**Kick-off: robotic lawn mower for large gardens**

Owners of large gardens want the lawn kept short without laying a wire round it. We need a battery-driven robotic mower that finds its own way. We plan 20,000 a year.

**Work**
- Lawns up to 2,500 m², each cut every two days, 10 h of work a day
- Swath at least 300 mm
- Cutting height from 25 mm or less to 90 mm or more, set by the machine itself
- At cutting heights up to 60 mm, the cutting gear must pass over 30 mm bumps
- Slopes up to 60 percent
- It must drive through passages 800 mm wide

**Size and mass**
- At most 820 mm long, 570 mm wide and 320 mm high, to fit the dock's roof
- At most 16 kg, so that one person can carry it

**Energy**
- 18 V system, 60 W average while mowing, 75 minutes on a charge
- It charges at our existing dock, at 5 A and 21 V. The dock has two sprung arms 116 mm apart, about 157 mm above the ground. They reach 50 mm in over the machine's nose, and each presses with up to 15 N.

**Environment**
- Outdoors all season: sun, rain, wet clippings, and a garden hose for cleaning
- IP45 for everything that holds electronics or the battery

**Safety**
- IEC 60335-2-107
- Blades stop within 2 s when the machine is lifted at either end or a person hits the stop control
- It stops when it runs into something ahead

**Cost**
- Aim: 600 euros factory cost, electronics included

Layout, materials, processes and suppliers are open. Please come back with a layout, the loads behind it, and a plain verdict on each line above.

---

**What the lawn asks**

I assume 14.4 kg, or 141 N, with two thirds on the front axle. A 60 percent slope pulls back with 73 N; rolling drag adds about 12 N, so the wheels must push 85 N.

For energy, 60 W × 1.25 h = 75 Wh. An 18 V, 5 Ah pack holds 90 Wh. A 10 Ah pack would add cost and mass for far more than the brief asks.

**Three driven wheels**

Two driven wheels and a free castor would be cheapest. But they carry only two thirds of the weight, so the climb would need a friction coefficient of 1.05. With all three wheels driven it needs 0.7, which studs can hope for on turf.

Two 225 mm wheels stand in front and a 120 mm wheel steers under the tail.
- Front: 6 N·m rated each, 2 × 6 / 0.1125 = 107 N
- Tail: 2.5 N·m rated, 2.5 / 0.06 = 42 N

The front pair alone has the torque for 85 N; the tail motor is there for its grip. At 40 rpm the mower runs at 0.47 m/s.

**Two staggered discs**

One 300 mm disc would fit, but pushes the tail wheel back to a length of about 800 mm. Two smaller discs cut more in less length.

The blades' outer corners run on a 90 mm radius. Side by side at 170 mm the circles would collide; further apart they would leave a strip of grass. I set one disc 75 mm behind the other. The centres are then 186 mm apart, the tips clear by 6 mm, and the tracks overlap by 10 mm. The swath is 350 mm.

Three free-swinging blades of hardened 420 steel hang on each moulded PA6-GF30 disc. Each disc has a 50 W brushless motor at 2,800 rpm. It is a closed one with a shaft seal, since a vented one would let the garden hose in.

**A deck that lifts and floats**

Vertical columns would need sliding seals through the floor of the electronics tub. Links need only one turning shaft, sealed by O-rings.

Four 140 mm links of PA6-GF30 keep the deck level from 20 to 100 mm. A Tr8 × 2 screw moves a nut 22.5 mm, which turns a 37 mm crank. With a deck of about 1.7 kg, the nut needs 16.7 N × 140 / 37 = 63 N; the drive gives 150 N. The screw locks itself.

The shaft's pin lies in a 16° fan in the crank, so a bump lifts the deck without moving the nut. That gives 37 mm of float at the 20 mm setting and 39 mm at 60 mm.

The PP shield carries a 16 mm beam between its link towers, against sag. In front, a comb of fifteen skids lets grass in and ramps over bumps.

**Front wheels that report lifting**

Each front gearmotor lies in a sealed can on trunnions 56 mm from the middle. The mower's weight holds the drive against a clamp. Lifted, the wheel drops 3°, or 8.5 mm, and a magnet leaves its Hall switch. This works wherever the front is lifted. The tail shell stands on two sprung sensor posts that do the same behind.

The axle runs in two 6001 bearings 16 mm apart, with the wheel 38 mm outside the outer one. Half the weight times three for shock is 212 N, so that bearing sees 212 × 54 / 16 = 716 N. Side grip of 148 N at the ground can add 148 × 112.5 / 16 = 1,041 N. The sum, 1.76 kN, stays below the static rating near 2.4 kN.

The PP rim could not take 12 N·m from a flatted shaft. A sintered steel hexagon, 22 mm across flats, spreads the torque.

**Steering the tail**

The tail wheel turns ±100°, so the mower can pivot about its front axle. A worm gearmotor drives 24 teeth into 40. Between stops at ±102° the pinion turns 340°, so its absolute encoder never repeats a reading; a 2:1 pair would.

The hub motor hangs on one bent arm of 5 mm S355. At the cable hole, wheel load and side grip give (47 × 44.5 + 33 × 125) / 125 mm³ = 50 MPa, or 150 MPa in a threefold shock. Even doubled at the hole's edge, that is below the 355 MPa at which S355 yields. A fork would need a second leg, which these loads do not ask for.

**What 20,000 a year and 600 euros decide**

- **Outer shells:** ASA for sunlight, about 3 mm thick, moulded with leaning walls.
- **Tub, lid and deck:** PP, cheap and tough.
- **Front frame:** PP-GF30, since drives, battery, bumper and nose all hang on it.
- **Bearing cartridge:** one A380 die casting serves both wheels and the steering. One die makes 60,000 a year, and only bores, flange and threads are machined.
- **Arm and lift bracket:** stamped and bent.
- **Link pins:** headed.
- **Shafts:** turned, with milled flats; the wheel axles and the steering stem also get ground bearing seats.

Bought items include motors, bearings, seals, pack, stereo camera, vision computer and satellite receiver. The antenna lies under plastic only.

**Keeping water out and leads in**

The tub closes with a sponge cord and twenty screws. The leads of the front drives and cutters enter through membrane grommets. The body's leads end in twelve sealed sockets, so the body comes off without opening the tub. The tail motor's 4 mm lead climbs through the stem's 5 mm bore and twists with the steering. The power drivers sit over two finned sinks that pass through the floor.

The lamp, keypad and switch boards lie outside the tub, where bare ones would miss IP45. So they are potted: 2 mm of resin covers their parts and solder joints, clear on the lamps. The keypad's board is potted from behind; its front lies under the key mat and the display's gasket.

**Meeting things, and being stopped**

The bumper slides 6 mm on two springs of about 1 N/mm each. They hold it with 12 N and reach 24 N at the end. Stopping from 0.15 m/s takes 1.9 m/s² over the full 6 mm, and more in practice, since the switches close part way. From full speed it would take at least 18 m/s², which the tyres cannot give. So the mower slows near anything the camera sees.

A red bar on top stops it at 8 to 12 N, pressed over its springs. Stop and lift switches hold their lines low while all is well, so a broken wire also stops the machine. The drivers then short the motor windings as a brake.

**Building and servicing it**

Drives, deck, steering and body are built aside. The tub takes its boards, lift and steering unit, then the deck, then the frame with both drives. Leads are plugged, the lid is closed and the tub is leak tested. Body, bumper, battery and wheels follow. The battery comes out through a hatch with eight screws. A wheel comes off after its snap-in ring, cap and one nut.

**Check against the brief**

- **Area:** met by calculation. 0.164 m²/s gives 740 m² a charge, about 520 m² after overlap and turns. Eight cycles in 20 h give 4,100 m².
- **Swath:** met, 350 mm.
- **Cutting height:** met, 20 to 100 mm.
- **Bumps:** met in travel, at least 36 mm at settings up to 60 mm; the ride over the skids is to be tested. At 100 mm only about 2.5 mm remain under the tub.
- **Slope:** drive force met; grip on wet grass to be tested.
- **Passage:** met, with 144 mm each side, or 115 mm beside a 29 mm strip on the tail. Its tail needs about 500 mm to swing round the front axle, so it cannot pivot in the middle and must back out or shuffle round.
- **Size:** met, 733 × 511 × 285 mm over the stop bar; the tail's switch strip must keep within the 87 mm of length and 59 mm of width that are left.
- **Mass:** not shown. 14.4 kg is assumed, against 16 kg; pieces, leads, resin and tail strip must be added up before release.
- **18 V:** met.
- **60 W and 75 minutes:** a new pack suffices at 60 W; aged to 80 percent it holds 72 Wh, 3 Wh short, so it should have at least 5.3 Ah. The draw is to be tested.
- **Dock:** contacts met at 116 mm spacing, with their dips 157 mm up and 50 mm behind the nose's lip; docking against the arms' 15 N to be tested.
- **Sun and wet clippings:** ASA suits the shells; the PC-ABS bumper and stop bar and the PC camera bezel and lamp lenses need UV-stabilised grades. Clogging under the deck is to be tested.
- **IP45:** to be tested for tub, battery bay, drive housings, cutter motors, tail motor, camera, antenna and lift sensors, and for the potted lamp, keypad and switch boards outside them. How hot the closed cutter motors run is to be tested too.
- **2 s blade stop, IEC 60335-2-107:** to be tested; the standard stays open until the tail is guarded, as told below.
- **Stopping at obstacles:** a knock ahead trips the bumper, except on the 12 mm by which the tail is wider at each side, which its strip must cover; stopping within its travel from 0.15 m/s is to be tested. Something unseen is hit at 0.47 m/s with 1.6 J; if the standard forbids that, full speed must drop.
- **Cost:** not costed; bought units, moulds and assembly must be priced before release. The shared cartridge, small pack, single arm and moulded structure serve it.

Weak spots I accept: the blades leave about 81 mm uncut at each side. The PP deck will creep; I estimate 2 mm of sag at the blade tips in time, still to be tested.

One I don't accept, and count as missed: the bumper guards only the front, not a swinging tail, which can strike or pin a leg. Before release, a soft switch strip round the tail skirt must stop wheels and blades. The dock's roof leaves it 29 mm a side, so the tail must swing and back slowly enough to stop within its give, still to be tested; it will add some cost, length and width, and its depth to the uncut edge. Its section and give, the speeds that suit them and its lead's way into the tub have still to be worked out, so the model doesn't have this strip yet.

design.py (build123d, millimetres) builds the pieces and their assembly, and ends with product, the parts list, where each made piece names the folder of its shop programs. Part 1 of 4:

FILE: design.py
"""Robotic lawn mower: three driven wheels, a steered tail wheel, and twin cutting discs on a floating, lifted deck.

x points to the mower's left, y rearward from the front axle, z up from the lawn."""

import functools
import math

from build123d import *


# ---- Mouldings and their screws
WALL, THIN, DRAFT = 3.0, 2.4, 1.0
SEAM = 0.3                                    # between two mouldings
ROUND, THIN_ROUND = 1.5, 1.2                  # inside corners between walls, and between thin walls
SHUT_OFF = 3.0                                # degrees that an edge leans where the mould's halves shut on each other beside it
BOSS, PILOT, CLEAR = 8.6, 3.3, 4.6            # for 4.2 thread-forming screws
SMALL_BOSS, SMALL_PILOT, SMALL_CLEAR = 6.0, 2.3, 3.3   # for 2.9 thread-forming screws
MAGNET, MAGNET_SEAT = (6.0, 3.0), 6.15        # the magnets of the Hall switches, and the pocket of one that is bonded

# ---- Axes
WHEEL_R, WHEEL_X, WHEEL_W = 112.5, 195.0, 48.0   # over the studs; inner face; tyre width
AXLE_Z = WHEEL_R
REAR_Y, REAR_R, REAR_W = 410.0, 60.0, 75.0
CUT_LOW, CUT, CUT_HIGH = 20.0, 60.0, 100.0       # blade heights; the mower stands at CUT
DISCS = [(85.0, 175.0), (-85.0, 250.0)]

# ---- Nose: rails round the left half, from the lip's middle over the wheel arch to its rear foot
NOSE_RAILS = [
    [(67, -235, 40), (222, -162, 40), (241, -126, 40), (241, -64, 40), (241, 40, 40), (241, 80, 40), (241, 129.5, 40)],
    [(66, -232.5, 120), (220, -160, 131), (239.2, -124, 166), (238.1, -63, 241), (238.1, 45, 241), (239.2, 122.5, 167.5), (240.9, 129.5, 46)],
    [(63, -215, 150), (201, -150, 160), (213, -127, 187), (216, -64, 257), (216, 57, 260), (216, 141, 175), (217, 149, 46)],
    [(45, -195, 190), (150, -140, 205), (165, -118, 232), (175, -64, 257), (175, 57, 257), (175, 138, 172), (175, 146, 46)]]
NOSE_BENDS = [38, 20, 16, 22, 24, 24, 0]
ARCH = [(-131, 30, 0), (-124, 160, 40), (-60, 235, 40), (43, 235, 40), (116.5, 165.5, 50), (124, 30, 0)]
ARCH_FOOT = 123.5                                                            # where the wheel housing ends behind it
LIP_Z, NOTCH_Z, NOTCH_X = 113.0, 120.0, 66.0
SCOOP_LIP, SCOOP_SLOPE, SCOOP_R = (-210.0, 146.5), 21.5, 1050.0   # the floor: a point of its middle line, its rise, its crown
SCOOP_SIDE, SCOOP_FACING = (199, -152, 149), (0.33, 0.68, -0.655)
SCOOP_BACK, SCOOP_BLEND = -36.0, 30.0
GATE_PAD = (0.0, -21.0)

# ---- Tail: rails from under the wings round to the middle of the stern; skirt, ledge, flank, shoulder, spine
TAIL_RAILS = [
    [(237, 50, 40), (237, 70, 40), (239, 122, 40), (256, 156, 40), (256, 327, 40), (138, 472, 40), (50, 495, 40)],
    [(236, 50, 95), (236, 70, 95), (238, 122, 95), (255, 157, 95), (255, 327, 95), (137, 471, 98), (50, 494, 100)],
    [(233, 50, 96), (233, 70, 96), (235, 122, 96), (239, 158, 98), (239, 330, 98), (132, 465, 100), (48, 488, 102)],
    [(216, 50, 155), (216, 70, 155), (216, 122, 155), (216, 158, 155), (216, 335, 155), (121, 463, 155), (46, 482, 155)],
    [(213.5, 50, 261), (213.5, 60, 261), (215, 129, 194), (215, 170, 194), (215, 333, 194), (103, 463, 246), (42, 472, 252)],
    [(128, 100, 263), (128, 110, 263), (128, 145, 229), (128, 180, 229), (128, 333, 230), (80, 385, 252), (35, 387, 256)],
    [(127, 100, 265), (127, 110, 265), (127, 145, 265), (127, 180, 265), (127, 332, 265), (79.5, 384, 265), (35, 386, 265)]]
TAIL_BENDS = [0, 4, 12, 16, (55, 55), (55, 28), 28]
SKIRT_Z, LEDGE_Z, SPINE_Z, NOSE_TOP = 57.0, 98.0, 265.0, 257.0
SPINE_OPENING = [(111, 80, 0), (111, 335, 20), (72, 372, 20)]
LEDGE_RIBS = [190, 240, 290]

# ---- Top: cover, trim and panel share one crown. Outlines are half rows of (x, y, corner radius)
CROWN_R, CROWN_Y, CROWN_Z, TRIM_T = 5500.0, 230.0, 272.0, 2.2
COVER = [(0, -109, 900), (92, -104, 90), (217, -53, 10), (217, 54, 14), (134, 108, 20), (132, 333, 25), (87, 386, 25), (0, 389, 900)]
TRIM_OUT = [(0, -92, 900), (73, -88, 22), (118, 100, 200), (116, 325, 22), (77, 376, 22), (0, 378, 900)]
TRIM_IN = [(0, -56, 900), (60, -55, 14), (93, 100, 200), (91, 322, 14), (68, 349, 14), (0, 350, 900)]
PANEL_END, BADGE_END, BADGE_T = 286.0, -19.0, 1.0
BADGE = [(58, -54, 12), (65.5, -20, 1.5)]
RECESS, RECESS_Z, RECESS_LEAN = [(61, 197, 12), (56, 279.5, 12)], 257.0, 7.0
KEYS, KEY_Y, KEY_W, KEY_L, KEY_SWITCH = [-28.5, -9.5, 9.5, 28.5], 258.0, 12.0, 10.0, 3.8
DISPLAY_Y, DISPLAY_W, DISPLAY_L, DISPLAY_RIM, DISPLAY_GASKET = 222.0, 44.0, 20.0, 3.0, (1.5, 1.0)   # the gasket free and squeezed
STOP, STOP_Z, STOP_TOP = [(88, 288, 4), (88, 321, 10), (66, 346.5, 10)], 268.5, 284.5
STOP_FLUTES, STOP_FLUTE_PITCH, STOP_FLUTE_DEPTH = 65, 2.4, 0.3
COVER_OPENING = [(50, -5, 15), (68, 100, 100), (68, 283, 6)]
STOP_TRAY, TRAY_Z = [(97, 286.5, 3), (97, 324, 10), (70, 354, 10)], 258.0
STOP_HINGE_Y, STOP_SWING, PLUNGER, PLUNGER_Z = 293.0, 6.0, (35.0, 333.0), 262.9
STOP_RESTS, STOP_HALL_GAP, TRAY_DRAIN, RECESS_DRAIN = (32.0, 56.0), 0.3, (84.0, 316.0), (30.0, 205.8)
WING_SCREWS, WING_SEAT = [(150.0, 10.0)], 250.0
SPINE_SCREWS, SPINE_SEAT = [(113.0, 175.0), (113.0, 290.0)], 255.0
TRIM_SCREWS = [(70.0, -62.0), (104.0, 112.0), (104.0, 235.0), (42.0, 364.5)]
PANEL_SCREWS = [(63.0, 20.0), (79.0, 255.0)]
KEYPAD_Y, KEYPAD_Z, KEYPAD_LEAD, KEYPAD_SCREWS = 240.0, 247.0, (-21.4, 241.0), [(44.0, 214.0), (44.0, KEY_Y)]

# ---- Camera, lamps, contacts, rain sensor, bumper
BEZEL, BEZEL_TOP = [(0, -86, 900), (62, -84, 60), (115, -64, 14), (119, -20, 0)], 259.7
LENS_X, LENS_Z, WINDOW_L, WINDOW_H, WINDOW_Y = 30.0, 218.0, 108.0, 34.0, -84.5
BEZEL_GATE, GATE_RELIEF = (8.0, 1.6), 0.8                                    # the gate on its upper edge, and the cover's pocket over it
BEZEL_SCREW, CAMERA_SCREW, CAMERA_Y, CAMERA_HOLE = (32.0, -22.0), 49.0, -72.0, (-36.0, -47.0)
LAMP_L, LAMP_H, LAMP_AT = 101.0, 16.0, (0.535, 0.36)
LAMP_SCREW, LAMP_LEAD = (39.0, -2.8), 14.0
CONTACT_X, CONTACT_Y, SLOT_L, SLOT_W, SLOT_BEVEL, CONTACT_T = 58.0, -187.5, 48.0, 15.0, 1.2, 3.0
CONTACT = [(-15.5, -10, 1.5), (-15.5, 2, 2), (-7, 9.5, 3), (0, 9.5, 3), (5, 3, 1.5), (14.5, 6, 1.5), (14.5, -3, 1.5), (4.8, -6.5, 1.5), (4.8, -29.5, 3), (-4.8, -29.5, 3), (-4.8, -10, 1.5)]   # a flat fin
HOLDER_Z, HOLDER_SCREW, TERMINAL = 134.0, (14.0, 4.0), (0.0, -24.5)
RAIN_Y, RAIN_Z, RAIN_PITCH, RAIN_L, RAIN_W = 426.0, 251.0, 10.0, 30.0, 14.0
BUMPER = [(0, -240, 500), (84, -233, 200), (170, -203, 330), (237.5, -160.5, 4), (243, -152, 4), (243.5, -129, 0)]
BUMPER_TOP, BUMPER_FOOT, BUMPER_SEAM, BUMPER_CAP_TOP = 108.0, (92.0, 83.0), 82.5, 118.5   # the seams of the middle section are grooves
BUMPER_TRAVEL, BUMPER_GUIDES, BUMPER_CAP_SCREW = 6.0, [(60.0, -190.0), (165.0, -156.0)], (48.0, -219.5)
BUMPER_SPRING_X, BUMPER_SPRING_Z, BUMPER_SPRING_Y, BUMPER_MAGNET = 25.0, 98.0, (-232.0, -203.0), (112.0, -180.0, 115.8)
BUMPER_HALL_GAP, BUMPER_GATE = 5.3, (0.0, -221.0)

# ---- Wheel, about its own axis: z outward from the inner face, x through a corner of the cap
STUDS, TREAD_R, RIM_R, RING_R, WEB_Z, HEX_AF = 15, 101.0, 95.0, 94.0, 27.0, 22.0
CAP_CORNER_R, CAP_CORNER, CAP_SIDE_R, CAP_BEVEL, CAP_SEAT, CAP_FLOOR, CAP_TOP = 82.0, 16.0, 66.5, 17.0, 46.6, 47.0, 52.2

# ---- Bearing cartridge of the front wheels and the steering: z from its flange, two 6001 bearings and a seal
FLANGE, FLANGE_T, FLANGE_HOLES, CARTRIDGE_L, CARTRIDGE_D = 50.0, 5.0, 20.5, 36.0, 36.0
BEARING_D, JOURNAL, BEARING_W, BEARING_Z, SEAL_D, SLEEVE_D, FLATS = 28.0, 12.0, 8.0, (5.0, 21.0), 24.0, 16.0, 10.0
CARTRIDGE_X, GEARMOTOR_D, GEARMOTOR_L, SLEEVE_L = 156.0, 42.0, 105.0, 9.0
BEARING_SEAT, SHAFT_SEAT, SLEEVE_Z = BEARING_D + 0.02, JOURNAL + 0.01, BEARING_Z[1] + BEARING_W   # H7 and k6: the outer rings slide in, and no force passes through the balls
SEAL_Z, SEAL_W, SEAL_LIP_D = 30.0, 5.0, 20.0   # the seal is pressed in from the flange's end, up to a lip
ADAPTER_L, ADAPTER_BORE = WHEEL_X + WEB_Z - CARTRIDGE_X - SLEEVE_Z - SLEEVE_L, (JOURNAL + 0.1, FLATS + 0.15)
ADAPTER_NOSE = 16.0   # it passes through the rim's web and takes the nut's preload
AXLE_Z0, AXLE_SHOULDER, AXLE_END, DRIVE_D, DRIVE_FLATS = -12.0, 65.5, 83.0, 10.0, 8.0

# ---- Each front drive lies in a sealed housing and swings on its trunnions: a wheel that leaves the lawn drops 8.5
SWING_X, SWING, SWING_D, SWING_Y, SWING_SCREW = 56.0, 3.0, 10.0, (26.8, 36.0), 11.0   # trunnions: place, degrees, diameter, shoulder and tip; half the pitch of a cap's screws
MOTOR_FLANGE_T, POD_GASKET, POD_FLANGE_T, POD_BORE, POD_END, POD_LEAD = 6.0, (1.5, 1.2), 3.5, 44.2, -108.0, 7.0   # in the cartridge's frame; the gasket free and squeezed
POD_FACE = -MOTOR_FLANGE_T - POD_GASKET[1]
SPIGOT_RING = (25.5, 1.5, 25.6, 1.3, 3.3)      # O-ring: bore, cord, and the groove's diameter and two sides
DROP_MAGNET, DROP_HALL_Z, DROP_SHELF = (31.0, -11.0), 34.3, 30.0   # the magnet's top and its place along the drive; over the axle: the Hall board and its shelf

# ---- Front frame, battery bay
FRAME = [(80, -203, 60), (184, -167, 15), (188, -120, 30), (188, 50, 4)]
TROUGH, TROUGH_Z, TROUGH_DRAINS = (39.0, 163.5, 27.0), 81.0, (60.0, 105.0, 148.0)   # its ends and half width; its floor
BAY, BAY_Z, BAY_TOP, HATCH_Z, HATCH_T = (86.0, -140.0, -54.0), 84.0, 146.0, 82.6, 2.6
HATCH_SCREWS, BATTERY, BATTERY_LEAD, BATTERY_PLUG = [(96.0, -132.0), (96.0, -62.0), (52.0, -150.0), (52.0, -44.0)], (120.0, 78.0, 54.0), (76.0, -97.0), (-23.0, 8.0)
NOSE_POSTS = [(128.0, -132.0, 148.0), (160.0, -62.0, 200.0)]
HANDLE, HANDLE_Y = (90.0, 22.0, 20.0), -160.0
CLAMP_X, CLAMP_Y, TUB_FEET, FOOT_SOCKET = 175.0, 27.0, [(117.5, 41.0), (12.0, -16.0), (12.0, 41.0)], 4.0
HOUSING = [(-116, 113, 0), (40, 113, 0), (66, 60, 15), (ARCH_FOOT - 0.1, 60, 0), (ARCH_FOOT - 0.1, 168, 0), (52, 236, 30), (-50, 236, 30), (-116, 166, 20)]   # the wall behind each wheel: y, z, radius
HOUSING_X, HOUSING_LIP, HOUSING_SCREWS, HOUSING_SEAT = 191.4, 232.0, [(179.0, -96.0), (179.0, 40.0)], 126.0

# ---- Tub and lid
TUB = [(124, -22, 14), (124, 385, 40), (66, 448, 25)]
FRONT_FLOOR, TUNNEL_FLOOR, REAR_FLOOR, TUNNEL = 140.0, 170.0, 158.0, (110.0, 316.0)
TUNNEL_RIBS, KEEL_X = (168.0, 290.0), 4.5   # ribs across the tunnel's floor, and two keels under it, between the heat sinks
RIM_Z, CORD, CORD_OUT, LID_Z, LID_TOP, DOME_TOP = 200.0, 3.5, 3.0, 202.3, 226.0, 235.0
DOME = [(62, 304, 12), (62, 400, 20), (36, 436, 15)]
LID_SCREWS = [(64.0, -36.0), *((138.0, y) for y in (-6.0, 55.0, 115.0, 170.0, 232.0, 295.0, 362.0)), (88.0, 445.0)]
LID_END_SCREWS = [(0.0, -36.0), (0.0, 462.0)]
GROMMET_HOLE, MOTOR_GROMMET_HOLE, GROMMET_BORE = 12.0, 18.0, 6.0   # a grommet comes on its lead, and the plug passes the bare hole: XT30, PH and ZH the small one, Micro-Fit the large
WALL_GROMMET_Z, LOW_GROMMET_Z, CORNER_GROMMET_X = 180.0, 162.0, 98.0
WALL_GROMMETS = [(BATTERY_LEAD[0], WALL_GROMMET_Z), *((s * x, LOW_GROMMET_Z) for x in (CORNER_GROMMET_X, BATTERY_LEAD[0]) for s in (1, -1))]   # battery, bumper switches, drop switches
WALL_SOCKETS = [(x, WALL_GROMMET_Z) for x in (CAMERA_HOLE[0], CONTACT_X, -CONTACT_X, CORNER_GROMMET_X, -CORNER_GROMMET_X)]                     # camera, contacts, lamps
FLOOR_GROMMETS = [(26.0, 0.0, FRONT_FLOOR), (-26.0, 0.0, FRONT_FLOOR), (-58.0, 150.0, TUNNEL_FLOOR), (34.0, 268.0, TUNNEL_FLOOR)]
ANTENNA_GROMMET, KEYPAD_SOCKET, SENSOR_SOCKETS = (21.4, 178.0), (KEYPAD_LEAD[0], 178.0), {"lift sensor": (85.0, 286.0), "stop": (50.0, 284.0), "rain": (12.0, 284.0)}
SOCKET_L, PLUG_D, PLUG_HEAD = 12.0, 8.0, 11.0   # the sealed sockets in tub and lid, which take the body's leads
VENT, ANTENNA = (60.0, 30.0), (0.0, 110.0)
SENSOR_POST, SENSOR_Z = (152.0, 333.0), (163.0, 207.0)
SENSOR_WEB = 8.0   # half the pitch of the two webs that tie a sensor's cup to the tub's wall
SINK, SINK_L, SINK_W, SINK_FOOT, SINK_HOLE = (48.0, 82.0), 76.0, 34.0, 123.0, 3.4
BOARD, BOARD_Z, BOARD_T, BOARD_R = (110.0, 5.0, 105.0), 150.0, 1.6, 2.0
BOARD_SCREWS = [(105.0, 10.0), (105.0, 100.0), (11.0, 10.0), (11.0, 100.0)]
COMPUTER, RECEIVER, MODULE_Z = (-56.0, 222.0, 90.0, 60.0), (66.0, 205.0, 70.0, 50.0), 180.0
PLUGS = {"battery": (76, 16), "charge plus": (58, 16), "charge minus": (-58, 16), "left lamp": (97, 20), "right lamp": (-97, 20), "left bumper": (100, 32), "right bumper": (-100, 32),
         "left drive": (29, 99), "tail wheel": (50, 99), "right cutter": (71, 99), "steering": (91, 100), "right drive": (-30, 99), "left cutter": (-58, 99), "lift": (-86, 100),
         "computer": (-100, 78), "receiver": (101, 76), "keypad": (-80, 36), "left stop": (46, 47), "right stop": (-54, 47), "lift home": (-66, 47), "left lift sensor": (100, 39), "right lift sensor": (-100, 46), "rain": (100, 47),
         "left drop": (91, 47), "right drop": (-100, 39), "thermistor": (87, 10)}
HALL, HALL_SENSOR, HALL_LEAD_Y, HALL_SCREW, HALL_PEG, HALL_POST = (26.0, 16.0), (1.5, -4.5), 4.0, -8.5, 10.0, 7.0

# ---- Steering and tail wheel
CASE_Z, CASE, CASE_SCREWS = 189.0, (-44.0, 82.0, 343.0, 439.0), [(-34.0, 353.0), (72.0, 353.0), (-34.0, 429.0), (52.0, 429.0)]
MODULE, GEAR_TEETH, PINION_TEETH, GEAR_Z, GEAR_W, PINION_BORE, STEER_RANGE = 1.25, 40, 24, 198.0, 8.0, (6.04, 2.52), 100.0   # from stop to stop the pinion's encoder turns 340 degrees
PINION_Y = REAR_Y - MODULE * (GEAR_TEETH + PINION_TEETH) / 2
STEER_MOTOR_SCREWS = [(x, PINION_Y + y) for x in (-10.0, 24.0) for y in (-9.0, 9.0)]
STEER_SEAT_D, STEER_RING, STEER_RIBS = 42.6, (35.5, 2.0, 39.1, 2.8), (180.0, 172.0)   # the tub's collar round the cartridge; O-ring: bore, cord, and its room; high and low ribs
STEM_ENDS, STEM_SHOULDERS, STEM_THREAD, STEM_BORE = (-25.0, 51.0), (-16.5, 42.5), 6.2, 5.0
ARM_T, ARM_BEND, ARM_W, ARM_X, ARM_Z, ARM_LEAD_Z, ARM_LEAD_HOLE, HUB_MOTOR_R = 5.0, 7.5, 40.0, 42.0, 146.0, 125.0, 10.0, 50.0

# ---- Deck lift: a parallelogram, turned by a crank that a lead screw's nut moves
LINK, LINK_W, LINK_T, LINK_X, PIVOT_Y, PIVOT_Z, LINK_DROP = 140.0, 16.0, 10.0, 128.0, 62.0, (131.0, 165.0), 25.0
link_angle = lambda height: math.degrees(math.asin((height - CUT - LINK_DROP) / LINK))
DECK_PIVOT_Y = PIVOT_Y + LINK * math.cos(math.radians(link_angle(CUT)))
SHAFT_D, SHAFT_FLATS, SHAFT_END, LINK_HUB, PIN_D, PIN_GRIP = 12.0, 8.5, 142.0, 22.0, 8.0, 27.6
BUSH_D, BUSH_L, BUSH_FLANGE, BUSH_SEAT, BUSH_LEAD_IN, BUSH_RIBS = 18.0, 13.0, (22.0, 4.1), 17.92, 0.6, (113.5, 5.5)   # ribs: their edge and pitch
SHAFT_RING, BUSH_RING = (9.0, 1.8, 9.1, 119.8, 122.2), (15.5, 1.5, 15.5, -7.1, -5.1)   # O-rings: bore, cord, and the groove's diameter and two sides
CRANK, CRANK_W, CRANK_GAP, CRANK_PIN, TRUNNION, FLOAT = 37.0, 22.0, 14.0, (6.0, 16.0), 6.0, 16.0
SCREW_Z, NUT_ENDS, NUT_PLATE, NUT_MAGNET = PIVOT_Z[1] + CRANK, (-4.0, 20.0), 12.0, (17.5, 8.0)
BRACKET_Z, BRACKET_T, BRACKET_SCREWS = 184.0, 3.0, [(20.5, 119.0), (20.5, 151.0)]
nut_travel = lambda height: CRANK * math.tan(math.radians(link_angle(height) - link_angle(CUT)))
LIFT_RANGE = (round(nut_travel(CUT_LOW), 1), round(nut_travel(CUT_HIGH), 1))   # of the nut, forward
BRACKET_Y = PIVOT_Y + NUT_ENDS[1] - LIFT_RANGE[0] + 5

# ---- Deck, in heights above the blades
SHIELD_R, SHIELD_FRONT, SHIELD_Z, SHIELD_T = 98.0, 60.0, 17.0, 2.5
SHIELD_FOOT, SHIELD_MOUTH, SKIDS, SKID_PITCH, SKID_L = -6.0, 10.0, 15, 24.0, 20.0   # skirt and skids end 3.7 under the blades' screws
SHIELD_RIB_T, SHIELD_RIB_H, SHIELD_LOW_RIB_H = 2.0, 16.0, 9.0   # the motors' leads pass over the low ribs
SHIELD_BEAM, SHIELD_RIB_REACH = (194.0, 231.0), 47.0            # y of the beam at the right and the left tower; from a motor's axis to the rib beyond it
FRONT_RIB_Y, FRONT_RIB_X = DISCS[0][1] - SHIELD_RIB_REACH, LINK_X - 4   # it ends short of the links, and water runs off there
REAR_RIB_Y, REAR_RIB_X = DISCS[1][1] + SHIELD_RIB_REACH, 20.0
SHIELD_LOW_RIBS = [((-15.0, FRONT_RIB_Y), (-15.0, 228.0)), ((-40.0, 290.0), (60.0, 240.0))]
CUTTER_D, CUTTER_L, CUTTER_HOLES, CUTTER_SHAFT, CAP_SCREW = 56.0, 40.0, 22.0, 8.0, 39.0
DISC_R, DISC_Z, DISC_HUB_Z, DISC_T, DISC_HOLES = 82.5, 1.2, 9.0, 2.5, 13.0
INSERT_HOLE, INSERT_L = 6.4, 8.0
HUB_D, HUB_FLANGE, HUB_PILOT, HUB_NECK = 35.0, 7.0, (14.0, 3.0), (19.0, 3.0)
HUB_CLIP_Z = DISC_HUB_Z - HUB_PILOT[1] - 0.75
BLADE_L, BLADE_W, BLADE_T, BLADE_EYE, BLADE_HOLE, BLADE_PIVOT, BLADE_BEVEL = 35.0, 18.0, 0.6, 9.0, 6.3, 63.5, 20.0


# ================================================================ Shapes that the pieces are built from

def lean(height, draft=DRAFT):
    return abs(height) * math.tan(math.radians(draft))


def both(places):
    """Each place and its mirror image across the mower's middle."""
    return [(side * x, *rest) for x, *rest in places for side in (1, -1)]


def whole(half):
    """The full outline of a left half, anticlockwise."""
    return [*half, *((-x, *rest) for x, *rest in half[::-1] if x)]


def oblong(x0, x1, y0, y1, r=0):
    return [(x0, y0, r), (x1, y0, r), (x1, y1, r), (x0, y1, r)]


def outline(corners, grow=0.0, z=0.0):
    """A closed wire through anticlockwise corners (x, y, radius), grown all round."""
    points, runs = [Vector(x, y, z) for x, y, _ in corners], []
    for k, p in enumerate(points):
        u, v = (p - points[k - 1]).normalized(), (points[(k + 1) % len(points)] - p).normalized()
        turn = math.atan2(u.cross(v).Z, u.dot(v))
        out = (u + v).normalized().cross(Vector(0, 0, 1))
        p, r = p + out * (grow / math.cos(turn / 2)), corners[k][2] and max(corners[k][2] + grow * math.copysign(1, turn), 0.5)
        back = r * abs(math.tan(turn / 2))
        runs.append((p - u * back, p - out * math.copysign(r / math.cos(turn / 2) - r, turn), p + v * back) if r else (p,))
    edges = []
    for k, run in enumerate(runs):
        edges += [Edge.make_three_point_arc(*run)] if len(run) == 3 else []
        edges.append(Edge.make_line(run[-1], runs[(k + 1) % len(runs)][0]))
        assert (edges[-1] % 0).dot(points[(k + 1) % len(runs)] - points[k]) > 0, f"the radii at {corners[k]} overlap"
    return Wire(edges)


def stack(corners, levels):
    """A solid through one outline at levels (z, grown by)."""
    return Solid.make_loft([outline(corners, grow, z) for z, grow in levels], ruled=True)


def prism(corners, z0, z1, grow=0.0, draft=DRAFT):
    """An outline drawn from z0 to z1, narrowing by the draft on the way."""
    if not draft:
        return Solid.extrude(Face(outline(corners, grow, z0)), (0, 0, z1 - z0))
    return stack(corners, [(z0, grow), (z1, grow - lean(z1 - z0, draft))])


def slot(length, width, x=0.0, y=0.0):
    """The corners of a round-ended slot along x."""
    return oblong(x - length / 2, x + length / 2, y - width / 2, y + width / 2, width / 2 - 0.1)


def post(x, y, z0, z1, d, draft=DRAFT):
    """A round pin of diameter d at z0 that narrows toward z1."""
    foot = Plane((x, y, z0), z_dir=(0, 0, z1 - z0))
    return Solid.make_cone(d / 2, d / 2 - lean(z1 - z0, draft), abs(z1 - z0), foot) if draft else Solid.make_cylinder(d / 2, abs(z1 - z0), foot)


def rod(start, end, d):
    way = Vector(end) - Vector(start)
    return Solid.make_cylinder(d / 2, way.length, Plane(start, z_dir=way))


def box(x0, x1, y0, y1, z0, z1):
    return Solid.make_box(abs(x1 - x0), abs(y1 - y0), abs(z1 - z0), Plane((min(x0, x1), min(y0, y1), min(z0, z1))))


def across(corners, x0, x1, grow=0.0, draft=0.0):
    """An outline of (y, z, radius) drawn along x."""
    return Plane.YZ * prism(corners, x0, x1, grow, draft)


def turned(profile):
    """A profile of (radius, z) turned about z."""
    return Solid.revolve(Face(Wire.make_polygon([(r, 0, z) for r, z in profile])), 360, Axis.Z)


def ring_of(count, radius, start=0.0):
    return [(radius * math.cos(a), radius * math.sin(a)) for a in (math.radians(start + 360 * k / count) for k in range(count))]


def flip(shape):
    return shape.mirror(Plane.YZ)


def pair(shape):
    return [shape, flip(shape)]


def join(*shapes):
    add(list(shapes), clean=False)


def cut(*shapes):
    add(list(shapes), mode=Mode.SUBTRACT, clean=False)


def keep(shape):
    add(shape, mode=Mode.INTERSECT, clean=False)


def common(a, b):
    return Compound(a.intersect(b).solids())


def inside_corners(shape, least=40.0):
    """The edges where two faces meet in a hollow corner that turns by more than this angle."""
    sides = {}
    for face in shape.faces():
        for edge in face.edges():
            sides.setdefault(edge, []).append((face.normal_at(edge @ 0.5), edge % 0.5))
    turn = lambda a, b: a[0].cross(b[0]).dot(a[1])
    return [edge for edge, faces in sides.items() if len(faces) == 2 and turn(*faces) < -math.sin(math.radians(least))]


def blunted(solid, end, r):
    """With the edge of its upper (end = 1) or lower (-1) face rounded."""
    return solid.fillet(r, solid.faces().sort_by(Axis.Z)[-(end > 0)].edges())


def sunk(rails, depth):
    """The rails of a skin, moved inward so that every facet lies deeper by depth."""
    grid = [[Vector(-r[0][0], *r[0][1:]), *map(Vector, r), Vector(-r[-1][0], *r[-1][1:])] for r in rails]
    grid.append([Vector(-p.X, p.Y, p.Z) for p in grid[-1]])
    moved = []
    for i, rail in enumerate(grid[:-1]):
        moved.append([])
        for j in range(1, len(rail) - 1):
            p, normals = rail[j], []
            for di, dj in ((1, 1), (1, -1), (-1, 1), (-1, -1)):
                normal = (rail[j + dj] - p).cross(grid[i + di][j] - p) * (di * dj) if i + di >= 0 else Vector()
                normals += [normal.normalized()] if normal.length > 1e-6 and 0 < j + dj < len(rail) - 1 + (dj > 0) else []
            shift = Vector()
            for _ in range(12):
                shift += sum((n * (depth - n.dot(shift)) for n in normals), Vector()) / len(normals)
            moved[-1].append(tuple(p - shift) if i else (p.X - shift.X, p.Y - shift.Y, p.Z - depth))
    return moved


def eased(points, shares):
    """A polyline as runs: two points for a straight, three for a bend that takes its shares of the sides."""
    runs, last = [], points[0]
    for a, p, b, (before, after) in zip(points, points[1:], points[2:], shares):
        runs += [[last, p + (a - p) * before], [p + (a - p) * before, p, p + (b - p) * after]] if before else [[last, p]]
        last = runs[-1][-1]
    return [*runs, [last, points[-1]]]


def facet(net):
    """The face over a net of control points: a plane if it has four corners that lie in one."""
    corners = [net[0][0], net[0][-1], net[-1][-1], net[-1][0]]
    normal = (corners[2] - corners[0]).cross(corners[3] - corners[1]).normalized()
    if len(net) == len(net[0]) == 2 and abs(normal.dot(corners[1] - corners[0])) < 1e-8:
        return Face(Wire.make_polygon(corners))
    return Face.make_bezier_surface(net)


def skin(rails, bends, guide, creases=()):
    """A symmetric solid over rails that run round its left half, the lowest first. Corners are bent over the lengths in bends, measured on the guide rail; creases are eased by their lengths."""
    rails = [[Vector(-r[0][0], *r[0][1:]), *map(Vector, r), Vector(-r[-1][0], *r[-1][1:])] for r in rails]
    lead = [Vector(-guide[0][0], *guide[0][1:]), *map(Vector, guide), Vector(-guide[-1][0], *guide[-1][1:])]
    bends = [b if isinstance(b, tuple) else (b, b) for b in bends]
    shares = [(s / (p - a).length, t / (p - b).length) for a, p, b, (s, t) in zip(lead, lead[1:], lead[2:], bends)]
    runs = [eased(r, shares) for r in rails]
    for r in runs:
        r[0][0], r[-1][1] = Vector(-r[0][1].X, r[0][1].Y, r[0][1].Z), Vector(-r[-1][0].X, r[-1][0].Y, r[-1][0].Z)
    faces, mirrored = [], lambda row: [Vector(-p.X, p.Y, p.Z) for p in row]
    for k, strip in enumerate(zip(*runs)):
        columns = [eased(c, [(min(s / (p - a).length, 0.4), min(s / (p - b).length, 0.4)) for a, p, b, s in zip(c, c[1:], c[2:], creases or [0] * len(c))]) for c in zip(*strip)]
        nets = [list(net) for net in zip(*columns)]
        if 0 < k < len(runs[0]) - 1:
            nets += [[mirrored(row) for row in net] for net in nets]
            nets += [[list(strip[end]), mirrored(strip[end])] for end in (0, -1)]
        faces += map(facet, nets)
    solid = Solid(Shell(faces))
    return solid if solid.volume > 0 else Solid(solid.wrapped.Reversed())


def crown_z(x, y, rise=0.0):
    return CROWN_Z - CROWN_R + math.sqrt((CROWN_R + rise) ** 2 - x * x - (y - CROWN_Y) ** 2)


@functools.cache
def crown(rise=0.0):
    """All that lies under the crown of the top, raised by rise."""
    centre, r = Vector(0, CROWN_Y, CROWN_Z - CROWN_R), CROWN_R + rise
    arc = Edge.make_three_point_arc(*(centre + Vector(x, 0, math.sqrt(r * r - x * x)) for x in (-300, 0, 300)))
    foot = Wire.make_polygon([arc @ 1, (300, CROWN_Y, 150), (-300, CROWN_Y, 150), arc @ 0], close=False)
    return Solid.revolve(Face(Wire([arc, *foot.edges()])), 10, Axis(centre, (1, 0, 0))).rotate(Axis(centre, (1, 0, 0)), -5)


@functools.cache
def nose_body(depth=0.0):
    """The nose without its scoop, sunk by depth."""
    return skin(sunk(NOSE_RAILS, depth) if depth else NOSE_RAILS, NOSE_BENDS, NOSE_RAILS[1], (2, 0))


@functools.cache
def tail_body(depth=0.0, tall=False):
    """The tail, sunk by depth; tall: its flanks alone, drawn up past the top and down past the skirt. The room under the wall has its hollow creases rounded."""
    rails, creases = (sunk(TAIL_RAILS, depth), ()) if depth else (TAIL_RAILS, (2, 2, 3, 2.5, 2))
    if depth > 0:
        rails = [[(r[0][0], r[0][1] - 2 * depth, r[0][2]), *r[1:]] for r in rails]
    if depth == WALL:
        rails, creases = [*rails, [(0.95 * x, CROWN_Y + 0.95 * (y - CROWN_Y), z) for x, y, z in rails[-1]]], (2, 0, 0, 2, 0, 2)
    if tall:
        rails = [[(x + 1, y, 40) for x, y, _ in rails[2]], *rails[2:4], [(x - 3, y, 290) for x, y, _ in rails[3]]]
    return skin(rails, TAIL_BENDS, TAIL_RAILS[4], creases)


SCOOP_PLANE = Plane((0, *SCOOP_LIP), x_dir=(1, 0, 0), z_dir=(0, -math.sin(math.radians(SCOOP_SLOPE)), math.cos(math.radians(SCOOP_SLOPE))))


def scoop_z(x, y):
    return SCOOP_LIP[1] + (y - SCOOP_LIP[0]) * math.tan(math.radians(SCOOP_SLOPE)) - (SCOOP_R - math.sqrt(SCOOP_R ** 2 - x * x)) / math.cos(math.radians(SCOOP_SLOPE))


@functools.cache
def scoop(grow=0.0):
    """The hollow of the nose, grown into the material."""
    side = Plane(SCOOP_SIDE, z_dir=SCOOP_FACING).offset(grow)
    back = Plane((0, SCOOP_BACK, 215), z_dir=(0, 1, -0.05)).offset(grow)
    with BuildPart() as hollow:
        add(box(-400, 400, -250, 40, 40, 290))
        with BuildSketch(Plane(SCOOP_PLANE.origin, x_dir=(1, 0, 0), z_dir=-SCOOP_PLANE.y_dir)):
            with Locations((0, -SCOOP_R)):
                Circle(SCOOP_R - grow)
        extrude(amount=500, both=True, mode=Mode.SUBTRACT)
        for wall in (back, side, Plane((-side.origin.X, side.origin.Y, side.origin.Z), z_dir=(-side.z_dir.X, side.z_dir.Y, side.z_dir.Z))):
            split(bisect_by=wall, keep=Keep.BOTTOM)
        floor = hollow.faces().filter_by(GeomType.CYLINDER)[0]
        fillet([e for e in floor.edges() if abs(e.center().X) > 20], SCOOP_BLEND + grow)
        rear = hollow.faces().filter_by(back).sort_by(Axis.Y)[-1]
        fillet([e for e in rear.edges() if e.center().Z < 280], ROUND + grow)
    return hollow.part.solid()


def lamp_plane(side=1):
    """On the lamp's facet: x along the lamp, z out of the shell."""
    (a, b), c = map(Vector, NOSE_RAILS[1][:2]), Vector(NOSE_RAILS[2][0])
    sided = lambda v: Vector(side * v.X, v.Y, v.Z)
    return Plane(sided(a + (b - a) * LAMP_AT[0] + (c - a) * LAMP_AT[1]), x_dir=sided(b - a) * side, z_dir=sided((b - a).cross(c - a)))


def pilot_hole(x, y, mouth, end, d=PILOT):
    """The drafted hole in which a screw forms its thread."""
    return post(x, y, mouth - math.copysign(0.5, end - mouth), end, d + 0.1, 0.55)


def bosses(places, tip, root, d=BOSS, pilot=PILOT, floor=1.0):
    """Screw bosses from their tips into the wall at root; the pilot hole ends floor short of it."""
    way = math.copysign(1, root - tip)
    join(*(post(x, y, root, tip, d + 2 * lean(root - tip, 0.6), 0.6) for x, y in places))
    cut(*(pilot_hole(x, y, tip, root - way * floor, pilot) for x, y in places))


def small_bosses(places, tip, root, floor=1.0):
    bosses(places, tip, root, SMALL_BOSS, SMALL_PILOT, floor)


def wells(places, seat, root, d=BOSS, hole=CLEAR, wall=THIN):
    """Cups under a plate: each takes a boss of the piece above on its seat, and that boss's screw from below."""
    join(*(post(x, y, root, seat - wall, d + 2 * wall + 1.2, 1.5) for x, y in places))
    cut(*(well_room(x, y, seat, d) for x, y in places))
    holes(places, seat - wall - 1, seat + 1, hole)


def well_room(x, y, seat, d=BOSS):
    return post(x, y, seat, seat + 25, d + 0.6, -1.5)


def holes(places, z0, z1, d):
    cut(*(post(x, y, z0, z1, d, 0) for x, y in places))


def waisted(x, z, reach, d, draft=0.55):
    """A bore of diameter d at the parting z, drafted to both sides."""
    return [post(x, 0, z, z + way * reach, d, -draft) for way in (1, -1)]


def rib(a, b, root, tip, t=1.8):
    """A drafted rib from point a to point b of the plan."""
    run = Vector(*b) - Vector(*a)
    return prism(oblong(0, run.length, -t / 2, t / 2), root, tip, 0, 0.6).moved(Location((*a, 0), math.degrees(math.atan2(run.Y, run.X))))


def gusset(a, b, root, tip, t=2.2):
    """A rib that has its full height at point a and runs out at point b."""
    run, side = Vector(*b) - Vector(*a), lean(tip - root, 0.6)
    sections = [outline(oblong(0, run.length, -t / 2, t / 2), 0, root), outline(oblong(side, 2, side - t / 2, t / 2 - side), 0, tip)]
    return Solid.make_loft(sections, ruled=True).moved(Location((*a, 0), math.degrees(math.atan2(run.Y, run.X))))


def flatted(d, flats, z0, z1, draft=0.0):
    """A round with two flats, square to x."""
    return common(post(0, 0, z0, z1, d, draft), prism(oblong(-flats / 2, flats / 2, -d, d), z0, z1, 0, draft))


def hexagon(flats, r=0.0):
    return [(x, y, r) for x, y in ring_of(6, flats / math.sqrt(3), 30)]


def hall_posts(at, wall=HALL_POST):
    """The boss and the peg that carry a Hall board this far off a wall; at is the board's place. A boss that is longer runs on through the wall."""
    root, foot = -HALL_POST - 1.2, -wall - 1
    join(*(at * post(HALL_SCREW, 0, foot, end, SMALL_BOSS + 0.2, 0.6) for end in (0, root)), at * post(HALL_PEG, 0, foot, 0, 4.2, 0.6), at * post(HALL_PEG, 0, 0, 2.5, 2.3, 0))
    cut(at * post(HALL_SCREW, 0, 1, -HALL_POST, SMALL_PILOT, 0))


def hall_at(x, y, z, hanging=False):
    """The place of a Hall board whose switch lies at x, y."""
    return Location((x, y, z), (180 * hanging, 0, 0)) * Pos(-HALL_SENSOR[0], -HALL_SENSOR[1])


# The switches close over 24.5 mT and open under 16. The nut's magnet turns its south pole to its switch; the others act through their boards, with the north pole.
BUMPER_HALLS = [hall_at(x, y + BUMPER_TRAVEL + 1, AXLE_Z + BUMPER_HALL_GAP) for x, y, _ in both([BUMPER_MAGNET])]   # 4 mT at rest, 60 pushed
STOP_HALLS = [hall_at(x, y, TRAY_Z - THIN - STOP_HALL_GAP, True) for x, y in both([PLUNGER])]                  # 10 mT at rest, 38 pressed
HOME_HALL = hall_at(-NUT_MAGNET[0], PIVOT_Y + NUT_PLATE - LIFT_RANGE[1], LID_TOP - THIN - HALL_POST, True)    # 60 mT with the deck raised
DROP_HALL = Location((CARTRIDGE_X + DROP_MAGNET[1] - CLAMP_X, 0, DROP_HALL_Z), -90) * hall_at(0, 0, 0)         # on the drive clamp: 42 mT with the wheel on the lawn, 10 dropped
LID_EARS, LID_SOCKETS = [*both(LID_SCREWS), *LID_END_SCREWS], [KEYPAD_SOCKET, *both(SENSOR_SOCKETS.values())]
SWING_CAPS = [(x, i * (sum(SWING_Y) / 2 + 0.4)) for x in (SWING_X, -SWING_X) for i in (1, -1)]
SWING_SCREWS = [(x + i * SWING_SCREW, y) for x, y in SWING_CAPS for i in (1, -1)]
crown_seat = lambda x, y: round(crown_z(x, y) - 6, 1)
corners_of = lambda x, y, length, width: [(x + i * (length / 2 - 4), y + j * (width / 2 - 4)) for i in (-1, 1) for j in (-1, 1)]
sink_screws = lambda x: [(x + i * (SINK_L / 2 - 5), SINK[1]) for i in (-1, 1)]
FLANGE_SCREWS = ring_of(4, FLANGE_HOLES * math.sqrt(2), 45)


# ================================================================ The outside

def nose_rim(grow=0.0):
    """What is open under the nose: the wheel arches, and the gap over the bumper with its raised middle."""
    notch = [(NOTCH_X + 15, LIP_Z, 8), (NOTCH_X, NOTCH_Z, 8)]
    lip = [(-300, 0, 0), (300, 0, 0), (300, LIP_Z, 0), *notch, *((-x, z, r) for x, z, r in notch[::-1]), (-300, LIP_Z, 0)]
    return [*pair(across(ARCH[::-1], WHEEL_X + 1, 400, grow)), Plane.XZ * prism(lip, 100, 400, grow, 0), box(-400, 400, -101, 400, 0, SKIRT_Z + grow)]


def lamp_seat(z0, z1, grow=0.0):
    """It narrows inward so that its upper wall stands along the mould's pull."""
    section = lambda z: outline(slot(LAMP_L + 2.4 * z, LAMP_H + 2.0 * z, 0, 0.88 * z), grow, z)
    return Solid.make_loft([section(z0), section(z1)], ruled=True)


def contact_slot(z0, z1, grow=0.0, draft=0.0):
    return prism(oblong(-SLOT_W / 2, SLOT_W / 2, -SLOT_L / 2, SLOT_L / 2, SLOT_W / 2 - 0.1), z0, z1, grow, draft)


def slot_bevel(x):
    """The bevel round a contact's slot, in the scoop's floor."""
    normal = SCOOP_PLANE.z_dir.rotate(Axis((0, 0, 0), SCOOP_PLANE.y_dir), math.degrees(math.asin(x / SCOOP_R)))
    floor = Plane((x, CONTACT_Y, scoop_z(x, CONTACT_Y)), x_dir=SCOOP_PLANE.y_dir, z_dir=normal)
    return floor * stack(slot(SLOT_L / math.cos(math.radians(SCOOP_SLOPE)), SLOT_W), [(-SLOT_BEVEL - 1, -1), (1, SLOT_BEVEL + 1)])


HOLDER_SCREWS = [(x + i * HOLDER_SCREW[0], CONTACT_Y + HOLDER_SCREW[1]) for x in (CONTACT_X, -CONTACT_X) for i in (1, -1)]

def make_nose_shell():
    """The scooped nose with its lamp facet, which runs on over both wheel arches."""
    with BuildPart() as nose:
        join(nose_body())
        cut(scoop())
        room = nose_body(WALL).cut(scoop(WALL)).solid()
        cut(room.fillet(ROUND, [e for e in room.edges() if all(body(WALL).shell().distance_to(e @ 0.5) < 0.01 for body in (scoop, nose_body))]))   # all round the scoop's rim
        cut(tail_body(-SEAM, tall=True))
        for opening in nose_rim():
            cut(opening)
        cut(*(lamp_plane(side) * lamp_seat(-4, 0.5) for side in (1, -1)))
        cut(*(Pos(x, CONTACT_Y) * contact_slot(135, 170) for x in (CONTACT_X, -CONTACT_X)))
        cut(slot_bevel(CONTACT_X), slot_bevel(-CONTACT_X))
        # Bosses for the holders, the frame and the bezel; wells for the cover; ways for the camera's lead and over the lid
        for x, y in HOLDER_SCREWS:
            small_bosses([(x, y)], HOLDER_Z + THIN, scoop_z(x, y) - 1.7, 1.5)
        for x, y, z in both(NOSE_POSTS):
            join(post(x, y, z + 30, z, BOSS + 0.6, 0.6).cut(scoop(1.5)).solid())
            cut(pilot_hole(x, y, z, z + 15))
        join(*(post(x, y, NOSE_TOP - 1, LUG_Z - 0.03, SMALL_BOSS) for x, y in both([BEZEL_SCREW])))
        small_bosses(both([BEZEL_SCREW]), NOSE_TOP - 7.5, NOSE_TOP - 1, -2)
        wells(both(WING_SCREWS), WING_SEAT, NOSE_TOP - 1)
        cut(prism(oblong(-122, 122, -10, 70, 15), 245, 265, 0, 0))
        holes([CAMERA_HOLE], 195, 220, 12)
        join(post(*GATE_PAD, NOSE_TOP - 1, NOSE_TOP + 3.5, 14, 10))
        cut(post(*GATE_PAD, NOSE_TOP - WALL - 1, NOSE_TOP + 0.5, 8, 10))
    return nose.part


def rain_dish(grow=0.0):
    return stack(slot(RAIN_L, RAIN_W, 0, RAIN_Y), [(RAIN_Z - grow, grow - 2), (RAIN_Z + 6, grow + 2)])


def arch_feet(grow=0.0):
    """The room of the arches' rear feet, against which the skirt ends."""
    (x, y, z), (inner, back, _) = NOSE_RAILS[1][-1], NOSE_RAILS[2][-1]
    outer, fore = x + (x - inner) / 2, y + (y - back) / 2
    return pair(prism([(inner, 0, 0), (outer, 0, 0), (outer, fore, 0), (inner, back, 0)], z, LEDGE_Z + grow, SEAM + grow, SHUT_OFF))


def make_tail_shell():
    """The tail: skirt with its ledge, creased flanks, sloping shoulders and the spine that carries the cover."""
    with BuildPart() as tail:
        join(tail_body())
        room = tail_body(WALL).cut(rain_dish(THIN))
        room = room.cut(*(rib((x, y), (x * 1.08, y), 97, SKIRT_Z + 4) for x, y in both([(238, y) for y in LEDGE_RIBS])))
        room = room.cut(*(post(x, y, 240, SENSOR_Z[1], BOSS + 0.7, 0.6) for x, y in both([SENSOR_POST])))
        cut(room)
        cut(nose_body(WALL))
        cut(box(-300, 300, 0, 600, 0, SKIRT_Z), rain_dish())
        cut(prism(whole(SPINE_OPENING), 250, 270, 0, 0), box(-130, 130, 40, 104, 255, 270), *arch_feet())
        holes(both([(RAIN_PITCH / 2, RAIN_Y)]), 240, 255, 3.2)
        cut(*(pilot_hole(x, y, SENSOR_Z[1], SENSOR_Z[1] + 10) for x, y in both([SENSOR_POST])))
        wells(both(SPINE_SCREWS), SPINE_SEAT, SPINE_Z - 0.5)
    return tail.part


def crowned(corners, top, bottom, bevel=0.0, grow=0.0):
    """A plate of this outline between two rises of the crown, with its upper edge bevelled."""
    plate = common(prism(corners, 240, 290, grow, 0), crown(top)).solid()
    if bevel:
        plate = plate.chamfer(bevel, None, plate.faces().sort_by(Axis.Z)[-1].edges())
    return plate.cut(crown(bottom)).solid()


def stop_tray(grow=0.0):
    return blunted(prism(whole(STOP_TRAY), 275, TRAY_Z - grow, grow + 0.3, 1), -1, THIN_ROUND + grow)


def make_top_cover():
    """Visor and wings in one plate, with the tray of the stop bar."""
    with BuildPart() as cover:
        join(crowned(whole(COVER), 0, -WALL, 1.4))
        # Every opening below lies under the trim, the panel and the stop bar
        join(common(stop_tray(THIN), crown(-1)))
        fillet(inside_corners(cover.part), THIN_ROUND)
        cut(prism(slot(BEZEL_GATE[0] + 6, BEZEL_GATE[1] + 4, 0, BEZEL[0][1] + BEZEL_GATE[1]), BEZEL_TOP - 1, crown_z(0, BEZEL[0][1], GATE_RELIEF - WALL), 0, 15))
        cut(stop_tray(), prism(whole(COVER_OPENING), 250, 280, 0, 0).cut(box(-80, 80, PANEL_END - 2.4, 300, 240, 290)))
        for x, y in both([(92, STOP_HINGE_Y)]):
            join(rib((x, y - 7), (x, y + 6), TRAY_Z - 1, STOP_Z + 1, 3), rib((x * 0.92, y), (x, y), TRAY_Z - 1, STOP_Z - 2.25, 2.2))
            cut(rod((x - 2, y, STOP_Z), (x + 2, y, STOP_Z), 4.4), box(x - 2, x + 2, y - 2.2, y + 2.2, STOP_Z, STOP_Z + 2))
        rest = STOP_Z - (STOP[2][1] - STOP_HINGE_Y) * math.tan(math.radians(STOP_SWING))
        join(*(rib((x, y - 5), (x, y + 9), TRAY_Z - 1, rest, 2) for x, y in both([(x, STOP[2][1]) for x in STOP_RESTS])))
        holes(both([TRAY_DRAIN]), 250, 260, 5)
        for at in STOP_HALLS:
            hall_posts(at, STOP_HALL_GAP)
        for x, y in both(WING_SCREWS):
            bosses([(x, y)], WING_SEAT, crown_z(x, y) - 2)
        for x, y in both(SPINE_SCREWS):
            bosses([(x, y)], SPINE_SEAT, crown_z(x, y) - 2)
        for x, y in both(TRIM_SCREWS + PANEL_SCREWS):
            wells([(x, y)], crown_seat(x, y), crown_z(x, y) - 2, SMALL_BOSS, SMALL_CLEAR, 2)
    return cover.part


def make_trim_frame():
    with BuildPart() as trim:
        join(crowned(whole(TRIM_OUT), TRIM_T, 0, 1.3))
        cut(prism(whole(TRIM_IN), 240, 290, 0, 0))
        for x, y in both(TRIM_SCREWS):
            small_bosses([(x, y)], crown_seat(x, y), crown_z(x, y) + 0.8, 0.3)
    return trim.part


def recess(grow=0.0):
    return blunted(stack(whole(RECESS), [(RECESS_Z - grow, grow * 0.7 - RECESS_LEAN), (RECESS_Z + 20, grow + 1.2)]), -1, THIN_ROUND + grow)


def badge_plane():
    y = (BADGE[0][1] + BADGE[1][1]) / 2
    return Plane((0, y, crown_z(0, y, TRIM_T) - 0.6), x_dir=(1, 0, 0), z_dir=(0, y - CROWN_Y, CROWN_R))


def key_outline(x):
    return oblong(x - KEY_W / 2, x + KEY_W / 2, -KEY_L / 2, KEY_L / 2, 2.5)


def make_centre_panel():
    """The panel inside the trim, with the flat for the badge and the recess for keys and display."""
    with BuildPart() as panel:
        join(crowned(whole(TRIM_IN), TRIM_T, 0, 0, -SEAM))
        cut(box(-120, 120, PANEL_END, 400, 240, 290))
        join(common(recess(TRIM_T), crown(1)))
        fillet(inside_corners(panel.part), THIN_ROUND)
        cut(recess())
        cut(badge_plane() * box(-90, 90, -30, BADGE_END - badge_plane().origin.Y, 0, 5))
        cut(badge_plane() * across([(17, 0, 0), (21.5, 1, 0), (17, 2, 0)], -90, 90))
        cut(*(Pos(0, KEY_Y) * prism(key_outline(x), 250, 260, 0.2, 0) for x in KEYS))
        cut(prism(oblong(-DISPLAY_W / 2, DISPLAY_W / 2, DISPLAY_Y - DISPLAY_L / 2, DISPLAY_Y + DISPLAY_L / 2, 2), 250, 260, 0.15, 0))
        # Spouts lead the recess's rain past the keypad board
        join(*(post(x, y, RECESS_Z - 1, KEYPAD_Z - 3, 6, 0.6) for x, y in both([RECESS_DRAIN])))
        cut(*(post(x, y, KEYPAD_Z - 4, RECESS_Z + 3, 3.2, 0.6) for x, y in both([RECESS_DRAIN])))
        small_bosses(both(KEYPAD_SCREWS), KEYPAD_Z + BOARD_T, RECESS_Z - 1.1, 0.3)
        for x, y in both(PANEL_SCREWS):
            small_bosses([(x, y)], crown_seat(x, y), crown_z(x, y) + 0.8, 0.3)
    return panel.part


def badge_outline():
    return whole([(x, y - (BADGE[0][1] + BADGE[1][1]) / 2, r) for x, y, r in BADGE])


def make_badge():
    with BuildPart() as badge:
        add(Face(outline(badge_outline())))
        extrude(amount=BADGE_T, dir=(0, 0, 1))
    return badge.part


KEY_MAT, KEY_MAT_H = oblong(-38, 38, -8, 8, 3), RECESS_Z - TRIM_T - KEYPAD_Z - BOARD_T


def make_key_mat():
    """Four keys on a skirt that stands on the keypad board; a pip in each key stands just over its switch. The board presses the bead against the panel."""
    with BuildPart() as mat:
        join(prism(KEY_MAT, 0, KEY_MAT_H), *(stack(key_outline(x), [(KEY_MAT_H, 0), (KEY_MAT_H + 3, -0.1), (KEY_MAT_H + 3.7, -0.8)]) for x in KEYS))
        join(prism(KEY_MAT, KEY_MAT_H, KEY_MAT_H + 0.8, -0.15, 10).cut(prism(KEY_MAT, KEY_MAT_H, KEY_MAT_H + 0.8, -1.5, -10)))
        cut(prism(KEY_MAT, 0, KEY_MAT_H - 1, -1.5))
        join(*(post(x, 0, KEY_MAT_H, KEY_SWITCH + 0.2, 4, 3) for x in KEYS))
    return mat.part


DISPLAY_EDGES = [(DISPLAY_W + 2 * grow, DISPLAY_L + 2 * grow, 2 + grow) for grow in (DISPLAY_RIM, 0.1)]


def make_display_gasket():
    with BuildPart() as gasket:
        with BuildSketch():
            RectangleRounded(*DISPLAY_EDGES[0])
            RectangleRounded(*DISPLAY_EDGES[1], mode=Mode.SUBTRACT)
        extrude(amount=DISPLAY_GASKET[0])
    return gasket.part


def stop_body(grow=0.0):
    shape = whole([(x, y, max(r, 8) if grow else r) for x, y, r in STOP])
    return stack(shape, [(STOP_Z + min(grow, 0), grow), (STOP_TOP - 4.5 + grow * 0.4, grow - 1.5), (STOP_TOP + grow, grow * 0.4 - 5)])


def make_stop_bar():
    """Hinged on two stubs at its front edge; a lip under the trim holds it against its springs. Two plungers carry the magnets."""
    with BuildPart() as bar:
        join(stop_body(), rod((-95, STOP_HINGE_Y, STOP_Z), (95, STOP_HINGE_Y, STOP_Z), 4).cut(box(-86.3, 86.3, 280, 300, 260, 280)))
        join(box(-25, 25, STOP[2][1] - 1, STOP[2][1] + 5.5, STOP_Z, crown_z(25, STOP[2][1] + 5.5)))
        cut(prism(whole(STOP), STOP_Z, STOP_Z - 5, -2.2, 0), blunted(stop_body(-2.2), 1, ROUND))
        join(*(post(x, y, STOP_TOP - 1, PLUNGER_Z, 10, 0.6) for x, y in both([PLUNGER])))
        holes(both([PLUNGER]), PLUNGER_Z, PLUNGER_Z + 3, MAGNET_SEAT)
        cut(*(post(x, y, PLUNGER_Z + 3, STOP_TOP - 2.2, 5.4, 0.6) for x, y in both([PLUNGER])))
        # Fine flutes run fore and aft over its top
        field, floor = prism(whole(STOP), STOP_TOP - 1, STOP_TOP + 1, -6.5, 0), STOP_TOP - STOP_FLUTE_DEPTH
        flute = Plane.XZ * prism([(-0.35, floor, 0), (0.35, floor, 0), (0.95, floor + 0.6, 0), (-0.95, floor + 0.6, 0)], -STOP[2][1], -STOP[0][1], 0, 0)
        cut(*(common(Pos((k - (STOP_FLUTES - 1) / 2) * STOP_FLUTE_PITCH, 0) * flute, field) for k in range(STOP_FLUTES)))
    return bar.part


FACING = Plane((0, 0, LENS_Z), x_dir=(1, 0, 0), z_dir=(0, -1, 0))   # z is the distance ahead of the axle


bezel_top = lambda y: BEZEL_TOP - (y - BEZEL[0][1]) * lean(1, 0.6)
LUG_Z = NOSE_TOP + 0.2   # under the bezel's lugs, at their screws


def make_camera_bezel():
    """The glossy wall under the visor, with the rimmed seat of the window; it stands on the scoop's floor."""
    seat, window = -WINDOW_Y - 2, slot(WINDOW_L, WINDOW_H)
    with BuildPart() as bezel:
        join(prism(whole(BEZEL), 180, BEZEL_TOP + 1, 0, 0))
        cut(prism(whole([*BEZEL[:-1], (BEZEL[-1][0] + 1, BEZEL[-1][1] + 11, 0)]), 170, 270, -THIN, 0))
        join(FACING * stack(window, [(seat - 2.2, 4), (seat + 4.5, 4.3), (seat + 5.5, 3)]))
        keep(scoop(-SEAM))
        keep(across([(-100, 150, 0), (0, 150, 0), (0, bezel_top(0), 0), (-100, bezel_top(-100), 0)], -150, 150))
        cut(FACING * stack(window, [(seat, 0.2), (seat + 2.2, 0.3), (seat + 6, 2.4)]))
        cut(*(FACING * post(x, 0, 70, 90, d, 0) for x, d in ((LENS_X, 19.4), (-LENS_X, 19.4), (0, 6.4))))
        # Bosses for the camera and forked lugs over the nose's top
        for x in (CAMERA_SCREW, -CAMERA_SCREW):
            join(FACING * post(x, 0, seat - 1, -CAMERA_Y, SMALL_BOSS + 0.2, 0.6))
            cut(FACING * pilot_hole(x, 0, -CAMERA_Y, seat - 2.2, SMALL_PILOT))
        for x, y in both([BEZEL_SCREW]):
            join(Plane.XZ * prism(oblong(x - 8, x + 8, LUG_Z - lean(83.5 + y, 0.6), bezel_top(-83.5) - 0.1), 83.5, -y - 5, 0, 0.6))
            cut(prism(oblong(x - SMALL_CLEAR / 2, x + SMALL_CLEAR / 2, y - SMALL_CLEAR / 2, y + 10, 1.6), 250, 265, 0, 0))
    return bezel.part


def make_lamp_lens():
    """A diffusing lens, bonded flush into the tapered seat in its facet."""
    with BuildPart() as lens:
        join(lamp_seat(-2.7, 0, -0.05), stack(slot(LAMP_L, LAMP_H), [(0, -0.05), (0.5, -0.12)]))
        small_bosses(both([LAMP_SCREW]), -8, -1, 0.1)
    return lens.part


CONTACT_Z = round(scoop_z(CONTACT_X, CONTACT_Y), 1)


def make_charging_contact():
    """A fin for the dock's sprung arm, with a tab for the ring terminal of its lead."""
    with BuildPart() as contact:
        add(Face(outline(CONTACT[::-1])))
        extrude(amount=CONTACT_T, dir=(0, 0, 1))
        holes([TERMINAL], -1, CONTACT_T + 1, 3.2)
    return contact.part


CONTACT_IN_HOLDER = Location(Plane((-CONTACT_T / 2, 0, 0), x_dir=(0, 1, 0), z_dir=(1, 0, 0)))


def under_scoop(depth):
    """What lies deeper than this under the scoop's floor, about a contact."""
    return box(-60, 60, -60, 60, -70, -depth).rotate(Axis.X, SCOOP_SLOPE)


def make_contact_holder():
    """Moulded round the contact; its top is the sunken floor of the slot."""
    foot = HOLDER_Z - CONTACT_Z
    with BuildPart() as holder:
        join(common(contact_slot(foot, 15, -0.15, 0.6), under_scoop(1.8)))
        join(prism(slot(2 * HOLDER_SCREW[0] + 9, 10, 0, HOLDER_SCREW[1]), foot, foot + THIN))
        cut(common(contact_slot(foot - 1, 15, -2.3, 0.6), under_scoop(5.3)))
        holes([(i * HOLDER_SCREW[0], HOLDER_SCREW[1]) for i in (1, -1)], foot - 1, foot + 4, SMALL_CLEAR)
        cut(CONTACT_IN_HOLDER * make_charging_contact())
    return holder.part


def bumper_body(grow=0.0):
    shape = whole([*BUMPER[:-1], (BUMPER[-1][0], -100, 0)])
    return stack(shape, [(70, grow + 0.6), (BUMPER_TOP - 3.5 + grow * 0.4, grow), (BUMPER_TOP + grow, grow * 0.4 - 3.5)])


def under_bumper(rise=0.0):
    """Below the bumper's lower edge, which rises toward the middle."""
    middle, end = (z + rise for z in BUMPER_FOOT)
    return Plane.XZ * prism([(-300, 0, 0), (300, 0, 0), (300, end, 0), (215, end, 300), (75, middle, 300), (-75, middle, 300), (-215, end, 300), (-300, end, 0)], 50, 300, 0, 0)


def bumper_bounds(grow=0.0):
    """It trims the bumper's ends and the rear edge of its plate."""
    return prism(whole([(270, -260, 0), (270, BUMPER[-1][1], 0), (190, BUMPER[-1][1], 20), (150, -140, 20), (100, -172, 30)]), BUMPER_TOP + 0.5, 60, grow, SHUT_OFF)


def spring_window(x, length, z):
    """Over a spring's peg, down to z; it leaves the spring's seat as it is below the peg's top."""
    shape, peg = oblong(x - 8, x + 8, BUMPER_SPRING_Y[0], BUMPER_SPRING_Y[0] + length), BUMPER_SPRING_Z + 3
    return stack(shape, [(level, (level - peg) * lean(1, SHUT_OFF)) for level in (z, BUMPER_TOP + 1)])
